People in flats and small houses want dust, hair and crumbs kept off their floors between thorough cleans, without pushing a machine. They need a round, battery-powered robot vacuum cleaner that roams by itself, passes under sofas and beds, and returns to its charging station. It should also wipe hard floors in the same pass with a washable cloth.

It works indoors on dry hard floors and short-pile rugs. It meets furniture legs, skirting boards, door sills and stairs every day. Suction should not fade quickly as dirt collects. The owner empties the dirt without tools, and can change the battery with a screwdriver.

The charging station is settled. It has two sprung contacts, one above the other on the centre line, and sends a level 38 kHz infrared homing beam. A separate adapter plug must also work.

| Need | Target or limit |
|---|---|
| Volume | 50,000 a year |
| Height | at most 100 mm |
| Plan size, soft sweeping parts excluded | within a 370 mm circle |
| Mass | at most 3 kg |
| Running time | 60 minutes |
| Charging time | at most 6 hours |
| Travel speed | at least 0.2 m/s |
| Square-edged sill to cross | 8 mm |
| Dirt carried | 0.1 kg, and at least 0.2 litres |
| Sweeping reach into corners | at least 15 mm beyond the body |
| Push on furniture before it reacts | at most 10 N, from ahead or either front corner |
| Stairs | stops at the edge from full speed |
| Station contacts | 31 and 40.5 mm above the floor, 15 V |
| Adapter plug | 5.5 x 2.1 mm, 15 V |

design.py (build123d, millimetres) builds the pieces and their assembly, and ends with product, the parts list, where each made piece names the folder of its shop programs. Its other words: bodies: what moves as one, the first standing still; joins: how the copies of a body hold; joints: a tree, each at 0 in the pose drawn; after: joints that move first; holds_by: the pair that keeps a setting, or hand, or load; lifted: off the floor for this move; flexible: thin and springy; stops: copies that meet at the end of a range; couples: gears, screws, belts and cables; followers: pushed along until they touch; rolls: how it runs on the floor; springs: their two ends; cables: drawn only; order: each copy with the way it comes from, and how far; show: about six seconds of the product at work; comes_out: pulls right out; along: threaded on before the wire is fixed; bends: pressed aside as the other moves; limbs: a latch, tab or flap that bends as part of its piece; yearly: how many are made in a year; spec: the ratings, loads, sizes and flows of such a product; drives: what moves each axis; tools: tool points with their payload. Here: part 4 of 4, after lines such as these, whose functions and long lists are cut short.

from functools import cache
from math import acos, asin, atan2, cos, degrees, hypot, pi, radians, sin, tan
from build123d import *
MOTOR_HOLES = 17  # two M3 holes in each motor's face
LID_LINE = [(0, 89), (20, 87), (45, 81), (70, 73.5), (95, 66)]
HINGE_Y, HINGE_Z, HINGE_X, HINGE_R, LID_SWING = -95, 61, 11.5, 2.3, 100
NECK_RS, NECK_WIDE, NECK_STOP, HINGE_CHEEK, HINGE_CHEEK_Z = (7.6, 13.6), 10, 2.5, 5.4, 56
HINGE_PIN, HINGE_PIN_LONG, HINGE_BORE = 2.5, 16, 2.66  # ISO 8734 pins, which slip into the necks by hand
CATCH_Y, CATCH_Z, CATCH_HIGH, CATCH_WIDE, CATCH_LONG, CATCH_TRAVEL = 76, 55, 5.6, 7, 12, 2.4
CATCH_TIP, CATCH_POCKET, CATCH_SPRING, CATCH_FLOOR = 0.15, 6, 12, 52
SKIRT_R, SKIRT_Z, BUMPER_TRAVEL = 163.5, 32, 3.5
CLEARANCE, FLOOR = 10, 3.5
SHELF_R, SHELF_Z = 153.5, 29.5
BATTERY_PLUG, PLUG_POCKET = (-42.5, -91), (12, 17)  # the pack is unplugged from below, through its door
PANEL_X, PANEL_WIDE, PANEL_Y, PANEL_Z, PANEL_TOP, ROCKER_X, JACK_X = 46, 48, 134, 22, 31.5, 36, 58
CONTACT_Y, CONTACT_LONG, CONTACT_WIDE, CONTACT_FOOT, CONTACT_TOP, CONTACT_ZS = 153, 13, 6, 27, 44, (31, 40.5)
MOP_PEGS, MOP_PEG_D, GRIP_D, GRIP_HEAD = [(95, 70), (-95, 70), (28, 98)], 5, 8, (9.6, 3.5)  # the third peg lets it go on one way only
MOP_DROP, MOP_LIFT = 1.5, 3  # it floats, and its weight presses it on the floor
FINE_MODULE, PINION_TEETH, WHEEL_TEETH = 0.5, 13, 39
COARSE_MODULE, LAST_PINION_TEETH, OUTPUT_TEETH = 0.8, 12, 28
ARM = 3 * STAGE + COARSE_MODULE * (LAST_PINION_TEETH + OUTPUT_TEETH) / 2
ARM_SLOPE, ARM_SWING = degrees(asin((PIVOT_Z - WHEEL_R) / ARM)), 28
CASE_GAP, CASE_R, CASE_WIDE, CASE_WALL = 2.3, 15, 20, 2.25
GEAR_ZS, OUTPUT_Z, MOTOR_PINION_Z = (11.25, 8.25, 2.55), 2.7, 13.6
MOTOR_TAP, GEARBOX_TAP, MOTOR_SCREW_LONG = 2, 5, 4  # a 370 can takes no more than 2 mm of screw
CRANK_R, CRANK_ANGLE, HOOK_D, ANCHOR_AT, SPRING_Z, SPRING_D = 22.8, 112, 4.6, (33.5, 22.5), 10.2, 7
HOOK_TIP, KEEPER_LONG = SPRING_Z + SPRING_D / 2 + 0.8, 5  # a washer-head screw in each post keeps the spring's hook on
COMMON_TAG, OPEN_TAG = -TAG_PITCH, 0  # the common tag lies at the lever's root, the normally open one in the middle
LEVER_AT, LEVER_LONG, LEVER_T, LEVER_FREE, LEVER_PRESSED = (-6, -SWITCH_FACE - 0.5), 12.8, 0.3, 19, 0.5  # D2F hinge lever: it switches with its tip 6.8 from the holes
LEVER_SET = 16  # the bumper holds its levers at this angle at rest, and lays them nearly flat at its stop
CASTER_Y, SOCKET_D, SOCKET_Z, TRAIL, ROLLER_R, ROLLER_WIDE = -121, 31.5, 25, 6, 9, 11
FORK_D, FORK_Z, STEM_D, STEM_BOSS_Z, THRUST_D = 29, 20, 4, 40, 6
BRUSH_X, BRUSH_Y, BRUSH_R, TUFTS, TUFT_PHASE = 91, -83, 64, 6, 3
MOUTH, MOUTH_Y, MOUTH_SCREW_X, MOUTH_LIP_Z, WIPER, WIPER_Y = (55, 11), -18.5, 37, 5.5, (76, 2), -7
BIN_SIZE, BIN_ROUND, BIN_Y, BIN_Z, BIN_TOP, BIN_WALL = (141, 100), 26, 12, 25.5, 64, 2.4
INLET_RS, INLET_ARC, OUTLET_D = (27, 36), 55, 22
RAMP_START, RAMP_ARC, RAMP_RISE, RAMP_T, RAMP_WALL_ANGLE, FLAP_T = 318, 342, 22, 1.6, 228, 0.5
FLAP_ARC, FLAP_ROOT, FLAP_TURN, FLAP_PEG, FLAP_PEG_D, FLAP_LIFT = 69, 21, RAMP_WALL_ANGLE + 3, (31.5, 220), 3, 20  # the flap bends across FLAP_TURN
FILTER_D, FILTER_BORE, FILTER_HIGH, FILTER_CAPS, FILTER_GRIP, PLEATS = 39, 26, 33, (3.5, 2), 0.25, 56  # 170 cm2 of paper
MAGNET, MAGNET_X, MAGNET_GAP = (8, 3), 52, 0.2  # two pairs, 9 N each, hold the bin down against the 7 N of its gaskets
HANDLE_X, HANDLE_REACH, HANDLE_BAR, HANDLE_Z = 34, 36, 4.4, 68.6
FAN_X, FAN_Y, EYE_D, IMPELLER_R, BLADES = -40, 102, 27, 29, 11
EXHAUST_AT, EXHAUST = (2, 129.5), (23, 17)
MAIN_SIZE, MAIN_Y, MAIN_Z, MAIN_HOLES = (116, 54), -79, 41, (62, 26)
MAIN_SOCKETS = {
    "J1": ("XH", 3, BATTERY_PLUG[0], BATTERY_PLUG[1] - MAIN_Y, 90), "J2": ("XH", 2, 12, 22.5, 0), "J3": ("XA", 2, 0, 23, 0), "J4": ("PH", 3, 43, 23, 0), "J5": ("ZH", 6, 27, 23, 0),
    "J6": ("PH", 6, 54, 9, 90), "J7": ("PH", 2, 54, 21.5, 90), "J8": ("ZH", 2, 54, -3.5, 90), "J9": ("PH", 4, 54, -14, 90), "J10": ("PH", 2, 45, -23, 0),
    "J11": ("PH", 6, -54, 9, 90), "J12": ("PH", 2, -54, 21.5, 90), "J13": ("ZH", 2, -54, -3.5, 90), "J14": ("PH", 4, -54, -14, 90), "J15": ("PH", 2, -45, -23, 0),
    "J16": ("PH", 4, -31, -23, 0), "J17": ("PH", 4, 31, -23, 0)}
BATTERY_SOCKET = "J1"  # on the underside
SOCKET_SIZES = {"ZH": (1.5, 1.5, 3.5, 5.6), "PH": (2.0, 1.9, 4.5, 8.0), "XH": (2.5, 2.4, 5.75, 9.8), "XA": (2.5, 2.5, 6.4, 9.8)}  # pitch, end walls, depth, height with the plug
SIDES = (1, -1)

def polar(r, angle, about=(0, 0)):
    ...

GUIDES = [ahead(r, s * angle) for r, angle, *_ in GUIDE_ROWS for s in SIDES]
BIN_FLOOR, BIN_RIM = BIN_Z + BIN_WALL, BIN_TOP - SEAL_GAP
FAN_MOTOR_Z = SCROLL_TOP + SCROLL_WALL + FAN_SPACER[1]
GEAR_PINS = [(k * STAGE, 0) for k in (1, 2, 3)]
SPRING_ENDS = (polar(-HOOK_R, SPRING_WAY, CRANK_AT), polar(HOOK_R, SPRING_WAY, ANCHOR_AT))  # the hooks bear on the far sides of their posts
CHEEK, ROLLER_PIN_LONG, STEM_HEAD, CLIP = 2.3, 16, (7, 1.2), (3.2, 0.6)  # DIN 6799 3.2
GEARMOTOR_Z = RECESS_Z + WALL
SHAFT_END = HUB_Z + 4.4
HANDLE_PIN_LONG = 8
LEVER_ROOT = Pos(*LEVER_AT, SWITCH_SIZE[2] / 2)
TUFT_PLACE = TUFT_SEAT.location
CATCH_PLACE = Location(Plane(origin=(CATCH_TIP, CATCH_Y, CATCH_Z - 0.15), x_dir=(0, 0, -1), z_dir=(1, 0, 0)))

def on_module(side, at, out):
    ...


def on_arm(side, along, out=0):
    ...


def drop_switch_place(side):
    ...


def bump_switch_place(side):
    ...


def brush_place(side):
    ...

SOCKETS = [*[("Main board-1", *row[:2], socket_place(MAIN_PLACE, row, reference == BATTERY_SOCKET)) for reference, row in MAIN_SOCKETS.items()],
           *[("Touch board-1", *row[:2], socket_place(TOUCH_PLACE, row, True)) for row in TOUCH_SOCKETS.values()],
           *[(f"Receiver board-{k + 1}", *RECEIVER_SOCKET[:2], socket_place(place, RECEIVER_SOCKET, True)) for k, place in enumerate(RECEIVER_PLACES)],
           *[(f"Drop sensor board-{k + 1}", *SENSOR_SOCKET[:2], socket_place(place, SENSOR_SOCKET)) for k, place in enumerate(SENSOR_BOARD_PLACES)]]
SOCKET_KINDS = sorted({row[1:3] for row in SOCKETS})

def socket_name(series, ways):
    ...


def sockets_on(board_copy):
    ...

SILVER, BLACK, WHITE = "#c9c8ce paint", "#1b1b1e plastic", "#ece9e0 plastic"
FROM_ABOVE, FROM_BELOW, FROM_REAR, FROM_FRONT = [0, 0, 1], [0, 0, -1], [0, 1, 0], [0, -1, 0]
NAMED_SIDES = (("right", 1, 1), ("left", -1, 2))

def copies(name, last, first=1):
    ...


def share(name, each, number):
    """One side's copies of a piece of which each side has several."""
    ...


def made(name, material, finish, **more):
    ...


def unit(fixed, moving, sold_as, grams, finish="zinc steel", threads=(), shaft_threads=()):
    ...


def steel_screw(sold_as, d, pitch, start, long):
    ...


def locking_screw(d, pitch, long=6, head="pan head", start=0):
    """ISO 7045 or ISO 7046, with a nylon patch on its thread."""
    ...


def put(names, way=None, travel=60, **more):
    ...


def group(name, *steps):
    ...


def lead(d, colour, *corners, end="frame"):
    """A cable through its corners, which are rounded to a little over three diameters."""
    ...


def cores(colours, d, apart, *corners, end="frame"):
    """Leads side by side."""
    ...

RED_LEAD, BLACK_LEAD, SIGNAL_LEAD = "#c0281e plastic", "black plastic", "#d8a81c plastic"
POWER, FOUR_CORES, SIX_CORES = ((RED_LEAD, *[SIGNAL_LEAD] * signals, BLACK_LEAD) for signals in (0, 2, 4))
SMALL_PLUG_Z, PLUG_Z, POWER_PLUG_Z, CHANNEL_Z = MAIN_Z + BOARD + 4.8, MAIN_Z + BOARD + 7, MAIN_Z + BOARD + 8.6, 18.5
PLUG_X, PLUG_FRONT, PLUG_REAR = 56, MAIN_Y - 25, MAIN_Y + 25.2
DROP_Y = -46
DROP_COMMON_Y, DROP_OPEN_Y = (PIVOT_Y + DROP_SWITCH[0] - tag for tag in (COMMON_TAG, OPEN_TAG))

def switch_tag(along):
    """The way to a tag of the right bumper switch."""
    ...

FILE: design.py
def side_leads(name, s):
    flip = lambda *points: [(s * x, y, z) for x, y, z in points]
    return [*[core for row, colours in zip(SIDES, (SIX_CORES[:3], SIX_CORES[3:])) for core in cores(
                colours, 1.1, (0, 1.2, 0), *flip((PLUG_X, -67.5, PLUG_Z + 0.6 * row), (120, -67.5, 46.5 + 0.6 * row), (134.5 + 0.6 * row, -53, 46 + 0.6 * row), (134.5 + 0.6 * row, -53, 37.2)), end=f"{name} arm")],
            lead(1.2, RED_LEAD, *flip((54, -54.8, PLUG_Z), (54, -47, PLUG_Z), (71, -41, 54.9), (74, DROP_OPEN_Y, 54.9), (80.6, DROP_OPEN_Y, 54.9))),
            lead(1.2, BLACK_LEAD, *flip((52.6, -54.8, PLUG_Z), (52.6, -45.5, PLUG_Z), (69.5, -39.5, 56.3), (74, DROP_COMMON_Y, 56.3), (80.6, DROP_COMMON_Y, 54.9))),
            lead(1.1, RED_LEAD, *flip((PLUG_X - 0.4, -81.75, SMALL_PLUG_Z), (66, -81.75, SMALL_PLUG_Z), (74, -83, 50.8), (82.3, -83, 50.8))),
            lead(1.1, BLACK_LEAD, *flip((PLUG_X - 0.4, -83.25, SMALL_PLUG_Z), (66, -83.25, SMALL_PLUG_Z), (80, -90, 51.5), (99.5, -90, 51), (99.5, -83.9, 50.8))),
            *cores(FOUR_CORES, 0.9, (0, 1.1, 0), *flip((PLUG_X, -93, PLUG_Z), (68, -93, PLUG_Z), (87, -114, 44), (97, -107, 44))),
            lead(1.2, RED_LEAD, *flip((44, PLUG_FRONT, PLUG_Z), (44, -110.5, PLUG_Z), *switch_tag(COMMON_TAG))),
            lead(1.2, BLACK_LEAD, *flip((46, PLUG_FRONT, PLUG_Z), (46, -108.7, PLUG_Z), *switch_tag(OPEN_TAG)))]


def to_rear(colours, d, x, z, channel_x, *rest):
    """From a socket on the main board's rear edge, down behind the board and back under the bin well."""
    across = [(channel_x, DROP_Y, z - (channel_x - x) / 8)] if channel_x - x > 5 else []
    return cores(colours, d, (0.9 * d, 0.7 * d, 0.7 * d), (x, PLUG_REAR, z), (x, DROP_Y, z), *across, (channel_x, DROP_Y, CHANNEL_Z), *rest)


def module_order(name, s, n):
    side, inside, outside = name.title(), [-s, 0, 0], [s, 0, 0]
    return [group(f"{name} cover", put(f"{side} gear cover-1"), put(f"Axle bush-{2 * n}", outside)),
            group(f"{name} tyred wheel", put(f"Wheel-{n}"), put(f"Tyre-{n}", outside)),
            group(f"{name} gearbox", put(f"Gearcase-{n}"), put(f"Axle bush-{2 * n - 1}", outside), put([f"Wheel motor-{n}", f"Wheel rotor-{n}"], outside), put(share("Wheel motor screw", 2, n), inside),
                  put(f"Motor pinion-{n}", inside), put(share("Gear pin", 3, n), inside), put(f"Step gear-{2 * n - 1}", inside), put(f"Step gear-{2 * n}", inside), put(f"Last step gear-{n}", inside),
                  put(f"Axle-{n}", inside), put(f"Output gear-{n}", inside), put(f"@{name} cover", inside), put(share("Gearcase screw", 4, n), inside), put(f"@{name} tyred wheel", outside), put(f"Wheel screw-{n}", outside)),
            group(f"{name} plate", put(f"{side} carrier plate-1"), put([f"Drop switch-{n}", f"Drop switch lever-{n}"], outside)),
            group(f"{name} module", put(f"{side} carrier-1"), put(f"@{name} gearbox", inside, 80), put(f"@{name} plate", inside), put(share("Plate screw", 2, n), inside), put(f"Wheel spring-{n}", FROM_ABOVE),
                  put(share("Keeper screw", 2, n), path=[[s * (KEEPER_LONG + 1), 0, 0], [0, 0, 30]])),
            put(f"@{name} module", FROM_ABOVE, 80), put(share("Carrier screw", 3, n), FROM_ABOVE)]


def brush_order(name, s, n):
    tufts = [put(copy, list((brush_place(s) * Rot(0, 0, 360 * k / TUFTS) * TUFT_PLACE).z_axis.direction), 20) for k, copy in enumerate(share("Tuft", TUFTS, n))]
    return [put(f"Felt washer-{n}", FROM_BELOW), group(f"{name} side brush", put(f"Brush hub-{n}"), *tufts), put(f"@{name} side brush", FROM_BELOW), put(f"Hub screw-{n}", FROM_BELOW)]


def module_bodies(name, n):
    return {f"{name} arm": [f"Gearcase-{n}", f"{name.title()} gear cover-1", f"Wheel motor-{n}", *share("Gearcase screw", 4, n), *share("Wheel motor screw", 2, n), *share("Gear pin", 3, n), *share("Axle bush", 2, n), f"Keeper screw-{2 * n - 1}"],
            f"{name} wheel": [f"Axle-{n}", f"Output gear-{n}", f"Wheel-{n}", f"Tyre-{n}", f"Wheel screw-{n}"],
            f"{name} rotor": [f"Wheel rotor-{n}", f"Motor pinion-{n}"],
            f"{name} gear 1": [f"Step gear-{2 * n - 1}"], f"{name} gear 2": [f"Step gear-{2 * n}"], f"{name} gear 3": [f"Last step gear-{n}"],
            f"{name} bump lever": [f"Bumper switch lever-{n}"], f"{name} drop lever": [f"Drop switch lever-{n}"],
            f"{name} brush": [f"Brush shaft-{n}", f"Brush hub-{n}", f"Hub screw-{n}", *share("Tuft", TUFTS, n)]}


def hinge(name, on, at, axis, **more):
    return {"name": name, "type": "hinge", "on": on, "moves": name, "at": list(at), "axis": axis, **more}


def lever_joint(name, switch_place, stands_at):
    root = switch_place * LEVER_ROOT
    return hinge(name, "frame", root.position, list(root.z_axis.direction), range=[stands_at - LEVER_FREE, stands_at])


def module_joints(name, s):
    x_axis, on = [1, 0, 0], f"{name} arm"
    return [hinge(on, "frame", on_arm(s, 0, CASE_WIDE / 2), x_axis, range=[-ARM_SWING, 0], lifted=True),
            hinge(f"{name} wheel", on, on_arm(s, ARM, CASE_WIDE / 2), x_axis), hinge(f"{name} rotor", on, on_arm(s, 0, CASE_WIDE + 10), x_axis),
            *[hinge(f"{name} gear {k + 1}", on, on_arm(s, at[0], z + 3), x_axis) for k, (at, z) in enumerate(zip(GEAR_PINS, GEAR_ZS))],
            lever_joint(f"{name} bump lever", bump_switch_place(s), LEVER_SET), lever_joint(f"{name} drop lever", drop_switch_place(s), LEVER_PRESSED),
            hinge(f"{name} brush", "frame", (s * BRUSH_X, BRUSH_Y, GEARMOTOR_Z), [0, 0, -s])]


def module_couples(name, n):
    train = [("wheel", f"Output gear-{n}"), ("gear 3", f"Last step gear-{n}"), ("gear 2", f"Step gear-{2 * n}"), ("gear 1", f"Step gear-{2 * n - 1}"), ("rotor", f"Motor pinion-{n}")]
    ratios = [OUTPUT_TEETH / LAST_PINION_TEETH, *[WHEEL_TEETH / PINION_TEETH] * 3]
    return [{"follows": f"{name} {b[0]}", "drive": f"{name} {a[0]}", "ratio": -ratio, "between": [b[1], a[1]]} for a, b, ratio in zip(train, train[1:], ratios)]


def module_joins(name, n):
    side = name.title()
    return [[f"Axle bush-{2 * n - 1}", f"Gearcase-{n}", "press"], [f"Axle bush-{2 * n}", f"{side} gear cover-1", "press"],  # each is also shut in, by the wheel or the output gear
            [f"Motor pinion-{n}", f"Wheel rotor-{n}", "press"], [f"Output gear-{n}", f"Axle-{n}", "press"], [f"Tyre-{n}", f"Wheel-{n}", "overmould"],
            [f"Drop switch-{n}", f"{side} carrier plate-1", "press"], [f"Bumper switch-{n}", "Chassis-1", "press"],  # the carrier's roof and the top shell keep them on their pegs
            [f"Felt washer-{n}", "Chassis-1", "glue"], [f"Well magnet-{n}", "Bin well-1", "glue"], [f"Bin magnet-{n}", "Bin-1", "glue"],
            *[[tuft_copy, f"Brush hub-{n}", "press"] for tuft_copy in share("Tuft", TUFTS, n)],
            [f"Handle pin-{n}", "Bin cover-1", "press"], [f"Contact pin-{n}", "Contact holder-1", "press"]]


def populated(name, board_copy, way, *more):
    return group(name, put(board_copy), put(sockets_on(board_copy), way), *more)


def face_threads(deep):
    return [{"male": False, "d": 3, "pitch": 0.5, "from": [0, s * MOTOR_HOLES / 2, 0], "to": [0, s * MOTOR_HOLES / 2, deep]} for s in SIDES]


BOARDS = sorted({row[0] for row in SOCKETS})
PACK_SOCKET = socket_name(*MAIN_SOCKETS[BATTERY_SOCKET][:2]) + "-1"
FLUSH_SCREW = steel_screw("ISO7050 ST2.9x9.5 countersunk tapping screw", 2.9, -1.1, 1.3, 9.5)
MICROSWITCH = "lever microswitch D2F 30 V 1 A"
WHEEL_SPEED, BRUSH_SPEED, FAN_SPEED = 92 * 6, 150 * 6, 14000 * 6  # degrees a second, at 12 V

product = {
    "name": "Slim cyclone robot vacuum",
    "yearly": 50000,
    "pieces": {
        **made("Chassis", "PC-ABS", BLACK), **made("Top shell", "PC-ABS", SILVER), **made("Bumper", "PC-ABS", SILVER), **made("Lid", "PC-ABS", SILVER),

        **made("Front strip", "TPE", "#19191b rubber"), **made("Side strip", "TPE", "#19191b rubber"), **made("Right retainer", "PC-ABS", BLACK), **made("Left retainer", "PC-ABS", BLACK),
        **made("Front lens", "PC", "#46434d plastic"), **made("Rear lens", "PC", "#9b99a2 plastic"), **made("Sensor holder", "PC-ABS", BLACK), **made("Sensor window", "PC", "#3a1216 plastic"),
        **made("Catch", "acetal (POM)", WHITE), **made("Catch cover", "PC-ABS", BLACK), **made("Striker", "PC-ABS", BLACK), **made("Hinge cap", "PBT-GF30", BLACK), **made("Catch spring", "stainless steel 304", "stainless steel"),
        **made("Right bumper spring", "stainless spring steel 301", "stainless steel", flexible=True), **made("Left bumper spring", "stainless spring steel 301", "stainless steel", flexible=True),
        **made("Right carrier", "PBT-GF30", BLACK), **made("Left carrier", "PBT-GF30", BLACK), **made("Right carrier plate", "PBT-GF30", BLACK), **made("Left carrier plate", "PBT-GF30", BLACK),
        **made("Gearcase", "PBT-GF30", BLACK), **made("Right gear cover", "PBT-GF30", BLACK), **made("Left gear cover", "PBT-GF30", BLACK), **made("Wheel spring", "spring steel", "steel"),
        **made("Motor pinion", "acetal (POM)", WHITE), **made("Step gear", "acetal (POM)", WHITE), **made("Last step gear", "acetal (POM)", WHITE), **made("Output gear", "acetal (POM)", WHITE),
        **made("Axle", "stainless steel 304", "stainless steel"), **made("Wheel", "PC-ABS", BLACK), **made("Tyre", "TPE", "#38383b rubber"),
        **made("Caster fork", "acetal (POM)", BLACK), **made("Caster stem", "stainless steel 304", "stainless steel"), **made("Roller", "PA6", "#4a4a4e plastic"),
        **made("Brush hub", "acetal (POM)", BLACK), **made("Felt washer", "felt", "grey felt"),
        **made("Mouth frame", "PC-ABS", BLACK), **made("Wiper", "felt", "grey felt"), **made("Duct gasket", "foam", "black foam"), **made("Inlet gasket", "foam", "black foam"), **made("Outlet gasket", "foam", "black foam"),
        **made("Bin well", "PBT-GF30", BLACK), **made("Bin", "PC", "clear"), **made("Inlet flap", "silicone", "#d9d9d4 rubber"), **made("Cyclone ramp", "PC", "#8d9096 plastic"), **made("Grille", "PC-ABS", "#8d9096 plastic"),
        **made("Bin cover", "PC-ABS", "#8d9096 plastic"), **made("Bin handle", "PBT-GF30", "#8d9096 plastic"),
        **made("Fan cover", "PBT-GF30", BLACK), **made("Fan seat", "rubber EPDM", "black rubber"), **made("Impeller", "PA6", WHITE), **made("Impeller shroud", "PA6", WHITE),
        **made("Battery door", "PC-ABS", BLACK), **made("Battery pad", "foam", "black foam"), **made("Contact holder", "PC-ABS", BLACK), **made("Contact pin", "brass C260", "nickel"),
        **made("Mop plate", "PC-ABS", BLACK), **made("Mop pad", "felt", "grey felt"), **made("Mop grip", "TPE", "black rubber"), **made("Key spring", "spring steel", "tin"),
        **made("Main board", "FR4", "green"), **made("Touch board", "FR4", "green"), **made("Receiver board", "FR4", "green"), **made("Drop sensor board", "FR4", "green"),
        **unit("Wheel motor", "Wheel rotor", "DC motor 370 12 V 3 W 5800 rpm with Hall encoder and knurled shaft", (42, 20), threads=face_threads(MOTOR_TAP)),
        **unit("Brush gearmotor", "Brush shaft", "DC motor 25GA with 45:1 spur gearing 12 V 1 W 150 rpm", (52, 18), threads=face_threads(GEARBOX_TAP),
               shaft_threads=[{"male": False, "d": 2, "pitch": 0.4, "from": [0, 0, SHAFT_END - GEARMOTOR_Z], "to": [0, 0, SHAFT_END - GEARMOTOR_Z + 5]}]),
        **unit("Fan motor", "Fan rotor", "brushless DC motor with driver 12 V 14 W 14000 rpm, knurled shaft", (30, 14), threads=face_threads(GEARBOX_TAP)),
        **{name: {"bought": MICROSWITCH, "material": "PBT", "finish": "black plastic", "grams": 0.8} for name in ("Bumper switch", "Drop switch")},
        **{name: {"bought": MICROSWITCH, "material": "stainless steel", "finish": "stainless steel", "grams": 0.1} for name in ("Bumper switch lever", "Drop switch lever")},
        **{socket_name(*kind): {"bought": f"JST {kind[0]} header with plug, {kind[1]} ways", "material": "PA66", "finish": WHITE} for kind in SOCKET_KINDS},
        "Battery": {"bought": "Li-ion pack 3 x 18650, 11.1 V 2600 mAh, with protection board and thermistor", "material": "lithium cells", "finish": "#2a62c4 plastic", "grams": 175},
        "Filter": {"bought": f"pleated HEPA filter cartridge {FILTER_D} x {FILTER_HIGH} with TPE end caps", "material": "TPE", "finish": "white plastic", "grams": 9},
        "Tuft": {"bought": "nylon bristle tuft 3 x 58 with barbed anchor", "material": "PA6", "finish": "#77757a plastic", "flexible": True},  # its anchor, which bites into the hole's wall, is not drawn
        "Cover seal": {"bought": "self-adhesive foam sealing strip 2 x 1.5", "material": "foam", "finish": "black foam"}, **{f"{use} magnet": {"bought": "MAGNET {}x{}".format(*MAGNET)} for use in ("Well", "Bin")},
        "Axle bush": {"bought": "sintered bronze bush 5x8x4", "material": "bronze", "finish": "bronze"},
        "Rocker switch": {"bought": "SWITCH rocker"}, "Jack": {"bought": "JACK 5.5x2.1"}, "Jack nut": {"bought": "ISO4035 M8x1"}, "Caster clip": {"bought": "DIN6799 3.2"},
        **{f"{use} pin": {"bought": f"knurled steel pin 2 x {long}", "material": "steel", "finish": "steel"} for use, long in (("Handle", HANDLE_PIN_LONG), ("Roller", ROLLER_PIN_LONG))},  # knurled at the pressed end only, drawn plain
        "Gear pin": {"bought": f"ISO2338 2x{CASE_WIDE - 2}"}, "Hinge pin": {"bought": f"hardened dowel pin {HINGE_PIN} x {HINGE_PIN_LONG} to ISO 8734", "material": "steel", "finish": "steel"},
        **{f"{use} screw": {"bought": "TAPPING 2.9x9.5"} for use in ("Shell", "Carrier", "Well", "Hinge")}, "Board screw": {"bought": "TAPPING 2.2x6.5"},
        **{f"{use} screw": {"bought": "TAPPING 2.2x8"} for use in ("Catch", "Retainer", "Spring", "Lens", "Plate", "Gearcase", "Fan cover", "Touch board", "Sensor")},
        "Wheel motor screw": locking_screw(3, 0.5, MOTOR_SCREW_LONG), "Brush motor screw": locking_screw(3, 0.5), "Fan motor screw": locking_screw(3, 0.5, head="countersunk", start=1.3),
        "Hub screw": locking_screw(2, 0.4), "Wheel screw": locking_screw(2, 0.4),
        "Keeper screw": steel_screw(f"washer-head tapping screw ST2.2x{KEEPER_LONG}", 2.2, -0.8, 0, KEEPER_LONG), "Mouth screw": FLUSH_SCREW, "Door screw": FLUSH_SCREW},
    "bodies": {
        "frame": ["Chassis-1"],
        "bumper": ["Bumper-1", "Front strip-1", *copies("Side strip", 2), "Right retainer-1", "Left retainer-1", *copies("Retainer screw", 4), "Front lens-1", "Receiver board-1", *sockets_on("Receiver board-1"), *copies("Lens screw", 2)],
        "lid": ["Lid-1", "Striker-1"], "catch": ["Catch-1"], "mop": ["Mop plate-1", "Mop pad-1", *copies("Mop grip", len(MOP_PEGS))],
        **module_bodies("right", 1), **module_bodies("left", 2),
        "caster": ["Caster fork-1", "Caster stem-1", "Caster clip-1", "Roller pin-1"], "roller": ["Roller-1"],
        "fan": ["Fan rotor-1", "Impeller-1", "Impeller shroud-1"],
        "bin": ["Bin-1", "Inlet flap-1", "Cyclone ramp-1", "Filter-1", "Grille-1", "Bin cover-1", "Cover seal-1", *copies("Handle pin", 2), *copies("Bin magnet", 2)], "handle": ["Bin handle-1"]},
    "joins": [
        *module_joins("right", 1), *module_joins("left", 2),
        ["Striker-1", "Lid-1", "glue"], ["Caster stem-1", "Caster fork-1", "press"], ["Roller pin-1", "Caster fork-1", "press"], ["Impeller-1", "Fan rotor-1", "press"],
        ["Impeller shroud-1", "Impeller-1", "weld"], ["Cyclone ramp-1", "Bin-1", "weld"], ["Grille-1", "Bin cover-1", "weld"],  # ultrasonic welds, drawn with their energy directors melted down
        ["Filter-1", "Bin-1", "press"], ["Bin cover-1", "Bin-1", "snap"], ["Cover seal-1", "Bin cover-1", "glue"],
        *[[pane, f"Sensor holder-{n}", "glue"] for n in (1, 2, 3) for pane in share("Sensor window", 2, n)], *[[copy, "Mop plate-1", "glue"] for copy in copies("Mop grip", len(MOP_PEGS))],
        *[[f"{name} gasket-1", "Bin well-1", "glue"] for name in ("Duct", "Inlet", "Outlet")], ["Wiper-1", "Mouth frame-1", "glue"], ["Battery pad-1", "Chassis-1", "glue"],
        ["Mop pad-1", "Mop plate-1", "glue"],  # hook-and-loop tape, so that it comes off for washing
        ["Rocker switch-1", "Chassis-1", "press"],  # it snaps in by its own spring ears, which are not drawn
        *[[copy, "Touch board-1", "solder"] for copy in copies("Key spring", 4)], *[[copy, board_copy, "solder"] for board_copy in BOARDS for copy in sockets_on(board_copy)]],
    "joints": [
        *module_joints("right", 1), *module_joints("left", -1),
        hinge("caster", "frame", (0, CASTER_Y, STEM_BOSS_Z - 5), [0, 0, 1]), hinge("roller", "caster", (0, CASTER_Y + TRAIL, ROLLER_R), [1, 0, 0]),
        hinge("fan", "frame", (FAN_X, FAN_Y, FAN_MOTOR_Z), [0, 0, -1]),
        {"name": "bumper", "type": "slide", "on": "frame", "moves": "bumper", "at": [0, GUIDES[0][1], SHELF_Z], "axis": [0, 1, 0], "range": [0, BUMPER_TRAVEL]},  # it also floats 2.5 to each side and swivels in its slots
        {"name": "mop", "type": "slide", "on": "frame", "moves": "mop", "at": [0, MOP_PEGS[0][1], CLEARANCE], "axis": [0, 0, 1], "range": [-MOP_DROP, MOP_LIFT], "lifted": True, "holds_by": "load"},  # it rides on the floor
        {"name": "catch", "type": "slide", "on": "frame", "moves": "catch", "at": [CATCH_LONG / 2, CATCH_Y, CATCH_Z], "axis": [1, 0, 0], "range": [0, CATCH_TRAVEL]},
        hinge("lid", "frame", (0, HINGE_Y, HINGE_Z), [1, 0, 0], range=[0, LID_SWING], after={"catch": CATCH_TRAVEL}, holds_by=["Catch-1", "Striker-1"]),  # a pull of 4 N on the lid ramps the catch back by itself
        {"name": "bin", "type": "slide", "on": "frame", "moves": "bin", "at": [0, BIN_Y, BIN_Z], "axis": [0, 0, 1], "range": [0, 60], "comes_out": True, "holds_by": "hand", "after": {"catch": CATCH_TRAVEL, "lid": LID_SWING}},  # two pairs of magnets hold it down
        hinge("handle", "bin", (0, BIN_Y, HANDLE_Z), [-1, 0, 0], range=[0, 180], after={"catch": CATCH_TRAVEL, "lid": LID_SWING}, holds_by="hand")],
    "stops": [
        *[{"joint": f"{name} arm", "at": end, "between": [f"{name.title()} gear cover-1", f"{name.title()} carrier plate-1"]} for name, _, _ in NAMED_SIDES for end in (-ARM_SWING, 0)],
        *[{"joint": "bumper", "at": end, "between": ["Bumper-1", "Chassis-1"]} for end in (0, BUMPER_TRAVEL)],
        {"joint": "mop", "at": -MOP_DROP, "between": ["Mop grip-1", "Chassis-1"]}, {"joint": "mop", "at": MOP_LIFT, "between": ["Mop plate-1", "Chassis-1"]},
        *[{"joint": "catch", "at": end, "between": ["Catch-1", "Catch cover-1"]} for end in (0, CATCH_TRAVEL)],
        *[{"joint": "lid", "at": end, "between": ["Lid-1", "Top shell-1"]} for end in (0, LID_SWING)],
        *[{"joint": "handle", "at": end, "between": ["Bin handle-1", "Bin cover-1"]} for end in (0, 180)]],
    "couples": [*module_couples("right", 1), *module_couples("left", 2)],
    "limbs": [{"name": "flap", "of": "Inlet flap-1", "box": [[0, 0, -0.1], [INLET_RS[1] + 2, INLET_RS[1] + 2, FLAP_T + 0.1]], "at": [*polar(INLET_RS[0], FLAP_TURN, (0, BIN_Y)), BIN_FLOOR + FLAP_T], "axis": [*polar(1, FLAP_TURN), 0], "range": [0, FLAP_LIFT]}],
    "springs": [
        *[{"copy": f"Wheel spring-{n}", "from": [f"{name} arm", on_module(s, SPRING_ENDS[0], SPRING_Z)], "to": ["frame", on_module(s, SPRING_ENDS[1], SPRING_Z)]} for name, s, n in NAMED_SIDES],
        {"copy": "Catch spring-1", "from": ["catch", tuple((CATCH_PLACE * Pos(0, 0, CATCH_LONG - CATCH_POCKET)).position)], "to": ["frame", tuple((CATCH_PLACE * Pos(0, 0, CATCH_LONG - CATCH_POCKET + CATCH_SPRING)).position)]}],
    "bends": [["Right bumper spring-1", "Bumper-1"], ["Left bumper spring-1", "Bumper-1"]],
    "followers": [follower for name, _, n in NAMED_SIDES for follower in ({"joint": f"{name} bump lever", "between": [f"Bumper switch lever-{n}", "Bumper-1"], "toward": -1},
                                                                          {"joint": f"{name} drop lever", "between": [f"Drop switch lever-{n}", f"{name.title()} gear cover-1"], "toward": -1})],
    "rolls": {"along": [0, -1, 0], "wheels": [["right wheel", "Tyre-1"], ["left wheel", "Tyre-2"], ["roller", "Roller-1"]]},
    "drives": [
        *[{"joint": f"{name} wheel", "by": [f"Wheel motor-{n}", f"Wheel rotor-{n}"], "rated": 0.08, "peak": 0.4, "speed": WHEEL_SPEED} for name, _, n in NAMED_SIDES],
        *[{"joint": f"{name} brush", "by": [f"Brush gearmotor-{n}", f"Brush shaft-{n}"], "rated": 0.03, "peak": 0.1, "speed": BRUSH_SPEED} for name, _, n in NAMED_SIDES],
        {"joint": "fan", "by": ["Fan motor-1", "Fan rotor-1"], "rated": 0.007, "peak": 0.02, "speed": FAN_SPEED}],
    "tools": [{"on": "Bin-1", "at": [0, BIN_Y, BIN_Z + 20], "payload_kg": 0.1}],
    # Rails. VBAT: the pack, 11.1 V (12.6 V full), 1.9 A running and 2.8 A at most, through J1, the 3 A fuse and the rocker switch on J2, which cuts every drive.
    #   +5V: the regulator on the main board, 0.1 A. Charge: 15 V from the jack or the two contact pins, on J3, through a 1.5 A fuse and a MAX1873S step-down charger to VBAT.
    #   The charger runs from the adapter alone, so it wakes a flat pack, and holds 0.74 A and 12.6 V within 0.75 %; the controller can only stop it. A diode keeps the pack off the pins.
    # Wheel motors (0.2 A, limited to 0.55 A): a DRV8870 bridge each, with their Hall encoders on the same six-core lead, J6 and J11. Wheel-drop switches: J7 and J12.
    # Brush gearmotors (0.1 A each): one MOSFET with a shunt, by which the controller cuts a stall, J8 and J13. Fan (1.2 A): one MOSFET, J4. Bumper switches: J10 and J15. Drop sensors: J9, J14 and J16.
    # Front receiver and its status light: J17. Touch board: J5, and from there the rear receiver and its status light.
    "cables": [
        *side_leads("right", 1), *side_leads("left", -1),
        # The pack's lead runs along its end, so that the pack comes out before it is unplugged
        *[lead(1.4, colour, (-34, -50, 21 + 1.6 * k), (-35.1, -56, 21 + 1.6 * k), (-35.1, -83.5, 21 + 1.6 * k), (BATTERY_PLUG[0], BATTERY_PLUG[1] + 2.5 * k, 21 + 1.6 * k),
               (BATTERY_PLUG[0], BATTERY_PLUG[1] + 2.5 * k, MAIN_Z - SOCKET_SIZES["XH"][3])) for k, colour in ((-1, RED_LEAD), (0, SIGNAL_LEAD), (1, BLACK_LEAD))],
        *cores(FOUR_CORES, 0.9, (0.75, 0.75, 0), (-31, PLUG_FRONT + 1, PLUG_Z), (-31, -110, 49), (-21, -126, 46), (-19, -143.7, 44), (-3.8, -143.7, 44)),
        # The leads to the bumper and to the top shell lie in loops, so that each is plugged in while its shell is held 80 mm clear
        *cores(FOUR_CORES, 0.9, (0, 0, 1), (31, PLUG_FRONT + 1, PLUG_Z - 1), (31, -119, 45.5), (49, -119, 45.5), (49, -132, 45.5), (12, -132, 45.5), (12, -114, 45.5), (3, -114, 45.5), end="bumper"),
        *to_rear(POWER, 1.5, 43, PLUG_Z, 43, (43, 76, CHANNEL_Z), (43, 76, 44.5), (-22, 76, 44.5), (-40, 76, FAN_MOTOR_Z + 9), (-40, 86.6, FAN_MOTOR_Z + 9)),
        *to_rear(SIX_CORES, 0.9, 27, SMALL_PLUG_Z, 47, (47, 95, CHANNEL_Z), (47, 95, 32), (70, 95, 32), (70, 83, 32), (10, 83, 32), (10, 96, 36.2), (35.4, 96, 36.2), (35.4, 122, 36.2)),
        *[to_rear((RED_LEAD,), 1.5, x, POWER_PLUG_Z, channel_x, (channel_x, turn_y, CHANNEL_Z), (tag_x, turn_y + 8, PANEL_Z), (tag_x, 117, PANEL_Z))[0]
          for x, channel_x, turn_y, tag_x in ((13.25, 53, 102, ROCKER_X + 3.5), (10.75, 51, 96, ROCKER_X - 3.5))],
        *to_rear(POWER, 1.5, 0, POWER_PLUG_Z, 57, (57, 108, CHANNEL_Z), (JACK_X, 121.3, PANEL_Z)),
        *[lead(1.4, colour, (JACK_X + x, 120.9, PANEL_Z + 2), (JACK_X + x, 104 + x, 26), (21 + x / 2, 104 + x, 33), (21 + x / 2, 124, 38), (21 + x / 2, 149, 38), (8, 149, z), (1.2, 149, z))
          for x, z, colour in ((2, CONTACT_ZS[1], RED_LEAD), (-2, CONTACT_ZS[0], BLACK_LEAD))],
        *cores(FOUR_CORES, 0.9, (0.7, 0.7, 0), (33.7, 132.5, 36.2), (25, 134, 36.5), (25, 118, 40), (20, 107.4, 43.6), (3, 107.4, 43.6))],
    "order": [
        put("Chassis-1"),
        group("caster", put("Caster fork-1"), put("Caster stem-1", FROM_BELOW), put("Roller-1", FROM_BELOW), put("Roller pin-1", [1, 0, 0])), put("@caster", FROM_BELOW), put("Caster clip-1", [-1, 0, 0], 10),
        *[step for k in (1, 2, 3) for step in (group(f"sensor cup {k}", put(f"Sensor holder-{k}"), put(share("Sensor window", 2, k), FROM_ABOVE)), put(f"@sensor cup {k}", FROM_ABOVE))],
        *[step for k in (1, 2, 3) for step in (populated(f"drop sensor {k}", f"Drop sensor board-{k}", FROM_ABOVE), put(f"@drop sensor {k}", FROM_ABOVE))], put(copies("Sensor screw", 6), FROM_ABOVE),
        put(["Right bumper spring-1", "Left bumper spring-1"], FROM_ABOVE), put(copies("Spring screw", 2), FROM_ABOVE),
        *[put([f"Bumper switch-{n}", f"Bumper switch lever-{n}"], FROM_ABOVE) for n in (1, 2)],
        put("Rocker switch-1", FROM_REAR), put("Jack-1", FROM_REAR), put("Jack nut-1", FROM_FRONT, 12),
        group("contacts", put("Contact holder-1"), put(copies("Contact pin", 2), FROM_REAR)), put("@contacts", FROM_ABOVE),
        *module_order("right", 1, 1), *module_order("left", -1, 2),
        *[put([f"Brush gearmotor-{n}", f"Brush shaft-{n}"], FROM_ABOVE) for n in (1, 2)], put(copies("Brush motor screw", 4), FROM_BELOW),
        group("fan wheel", put("Impeller-1"), put("Impeller shroud-1", FROM_BELOW)),
        group("fan", put("Fan cover-1"), put("Fan seat-1", FROM_ABOVE), put(["Fan motor-1", "Fan rotor-1"], FROM_ABOVE), put(copies("Fan motor screw", 2), FROM_BELOW), put("@fan wheel", FROM_BELOW)),
        # The fan goes in with the well, so that its lead and those to the rear are laid in the open channel first
        group("well", put("Bin well-1"), put("Duct gasket-1", FROM_BELOW), put(["Inlet gasket-1", "Outlet gasket-1", *copies("Well magnet", 2)], FROM_ABOVE), put("@fan", FROM_ABOVE), put(copies("Fan cover screw", 4), FROM_ABOVE)),
        put("@well", FROM_ABOVE), put(copies("Well screw", 5), FROM_ABOVE),
        group("controller", put("Main board-1"), put([copy for copy in sockets_on("Main board-1") if copy != PACK_SOCKET], FROM_ABOVE), put(PACK_SOCKET, FROM_BELOW)), put("@controller", FROM_ABOVE), put(copies("Board screw", 4), FROM_ABOVE),
        group("bin top", put("Bin cover-1"), put("Grille-1", FROM_BELOW), put("Cover seal-1", FROM_BELOW), put("Bin handle-1", FROM_ABOVE), put("Handle pin-1", [1, 0, 0]), put("Handle pin-2", [-1, 0, 0])),
        group("bin", put("Bin-1"), put(copies("Bin magnet", 2), FROM_BELOW), put("Inlet flap-1", FROM_ABOVE), put("Cyclone ramp-1", FROM_ABOVE), put("Filter-1", FROM_ABOVE), put("@bin top", FROM_ABOVE)), put("@bin", FROM_ABOVE),
        populated("rear receiver", "Receiver board-2", FROM_BELOW), populated("touch keys", "Touch board-1", FROM_BELOW, put(copies("Key spring", 4), FROM_ABOVE)),
        group("lid", put("Lid-1"), put("Striker-1", FROM_BELOW)),
        group("lid catch", put("Catch cover-1"), put("Catch-1", FROM_ABOVE), put("Catch spring-1", FROM_ABOVE)),
        group("top", put("Top shell-1"), put("Rear lens-1", FROM_BELOW), put("@rear receiver", FROM_BELOW), put(copies("Lens screw", 4, 3), FROM_BELOW), put("@touch keys", FROM_BELOW), put(copies("Touch board screw", 3), FROM_BELOW),
              put("@lid", turn={"at": [0, HINGE_Y, HINGE_Z], "axis": [1, 0, 0], "angle": 25}, path=[[0, 8, 0], [0, 0, 60]]),
              *[put(f"Hinge pin-{n}", path=[[-s * (NECK_WIDE + 0.2), 0, 0], [0, 0, -50]]) for _, s, n in NAMED_SIDES], put("Hinge cap-1", FROM_BELOW), put(copies("Hinge screw", 2), FROM_BELOW),
              put("@lid catch", path=[[CATCH_TRAVEL, 0, 0], [0, 0, -40]]), put(copies("Catch screw", 2), FROM_BELOW)),
        put("@top", FROM_ABOVE, 80), put(copies("Shell screw", 6), FROM_BELOW),
        populated("front receiver", "Receiver board-1", FROM_BELOW),
        group("bumper", put("Bumper-1"), put(["Front strip-1", *copies("Side strip", 2)], FROM_BELOW), put("Front lens-1", FROM_BELOW), put("@front receiver", FROM_BELOW), put(copies("Lens screw", 2), FROM_BELOW)),
        put("@bumper", FROM_ABOVE, 80), put("Right retainer-1", FROM_BELOW), put("Left retainer-1", FROM_BELOW), put(copies("Retainer screw", 4), FROM_BELOW),
        group("mouth", put("Mouth frame-1"), put("Wiper-1", FROM_BELOW)), put("@mouth", FROM_BELOW), put(copies("Mouth screw", 2), FROM_BELOW),
        put("Battery pad-1", FROM_BELOW), put("Battery-1", FROM_BELOW), put("Battery door-1", FROM_BELOW), put(copies("Door screw", 2), FROM_BELOW),
        *brush_order("right", 1, 1), *brush_order("left", -1, 2),
        group("mop", put("Mop plate-1"), put(copies("Mop grip", len(MOP_PEGS)), FROM_ABOVE), put("Mop pad-1", FROM_BELOW)), put("@mop", FROM_BELOW)],
    "show": [
        {"move": {"roll": 300, "right brush": 1080, "left brush": 1080, "fan": 3600}, "seconds": 2, "steady": True},
        {"move": {"bumper": BUMPER_TRAVEL}, "seconds": 0.3},
        {"move": {"roll": 150, "bumper": 0, "right brush": 1620, "left brush": 1620, "fan": 5400}, "seconds": 1, "steady": True},
        {"move": {"catch": CATCH_TRAVEL}, "seconds": 0.2}, {"move": {"lid": LID_SWING}, "seconds": 1}, {"move": {"handle": 90}, "seconds": 0.5}, {"move": {"bin": 60}, "seconds": 1}],
    "spec": {"size": [None, None, LID_LINE[0][1]], "grams": 2600, "volts": 11.1, "watts": 21, "run_hours": 1,
             "flows": [{"of": "air", "bar": 0.01, "in": [0, MOUTH_Y, CLEARANCE], "out": [*EXHAUST_AT, CLEARANCE + 2], "open": {"flap": FLAP_LIFT}}]},
}
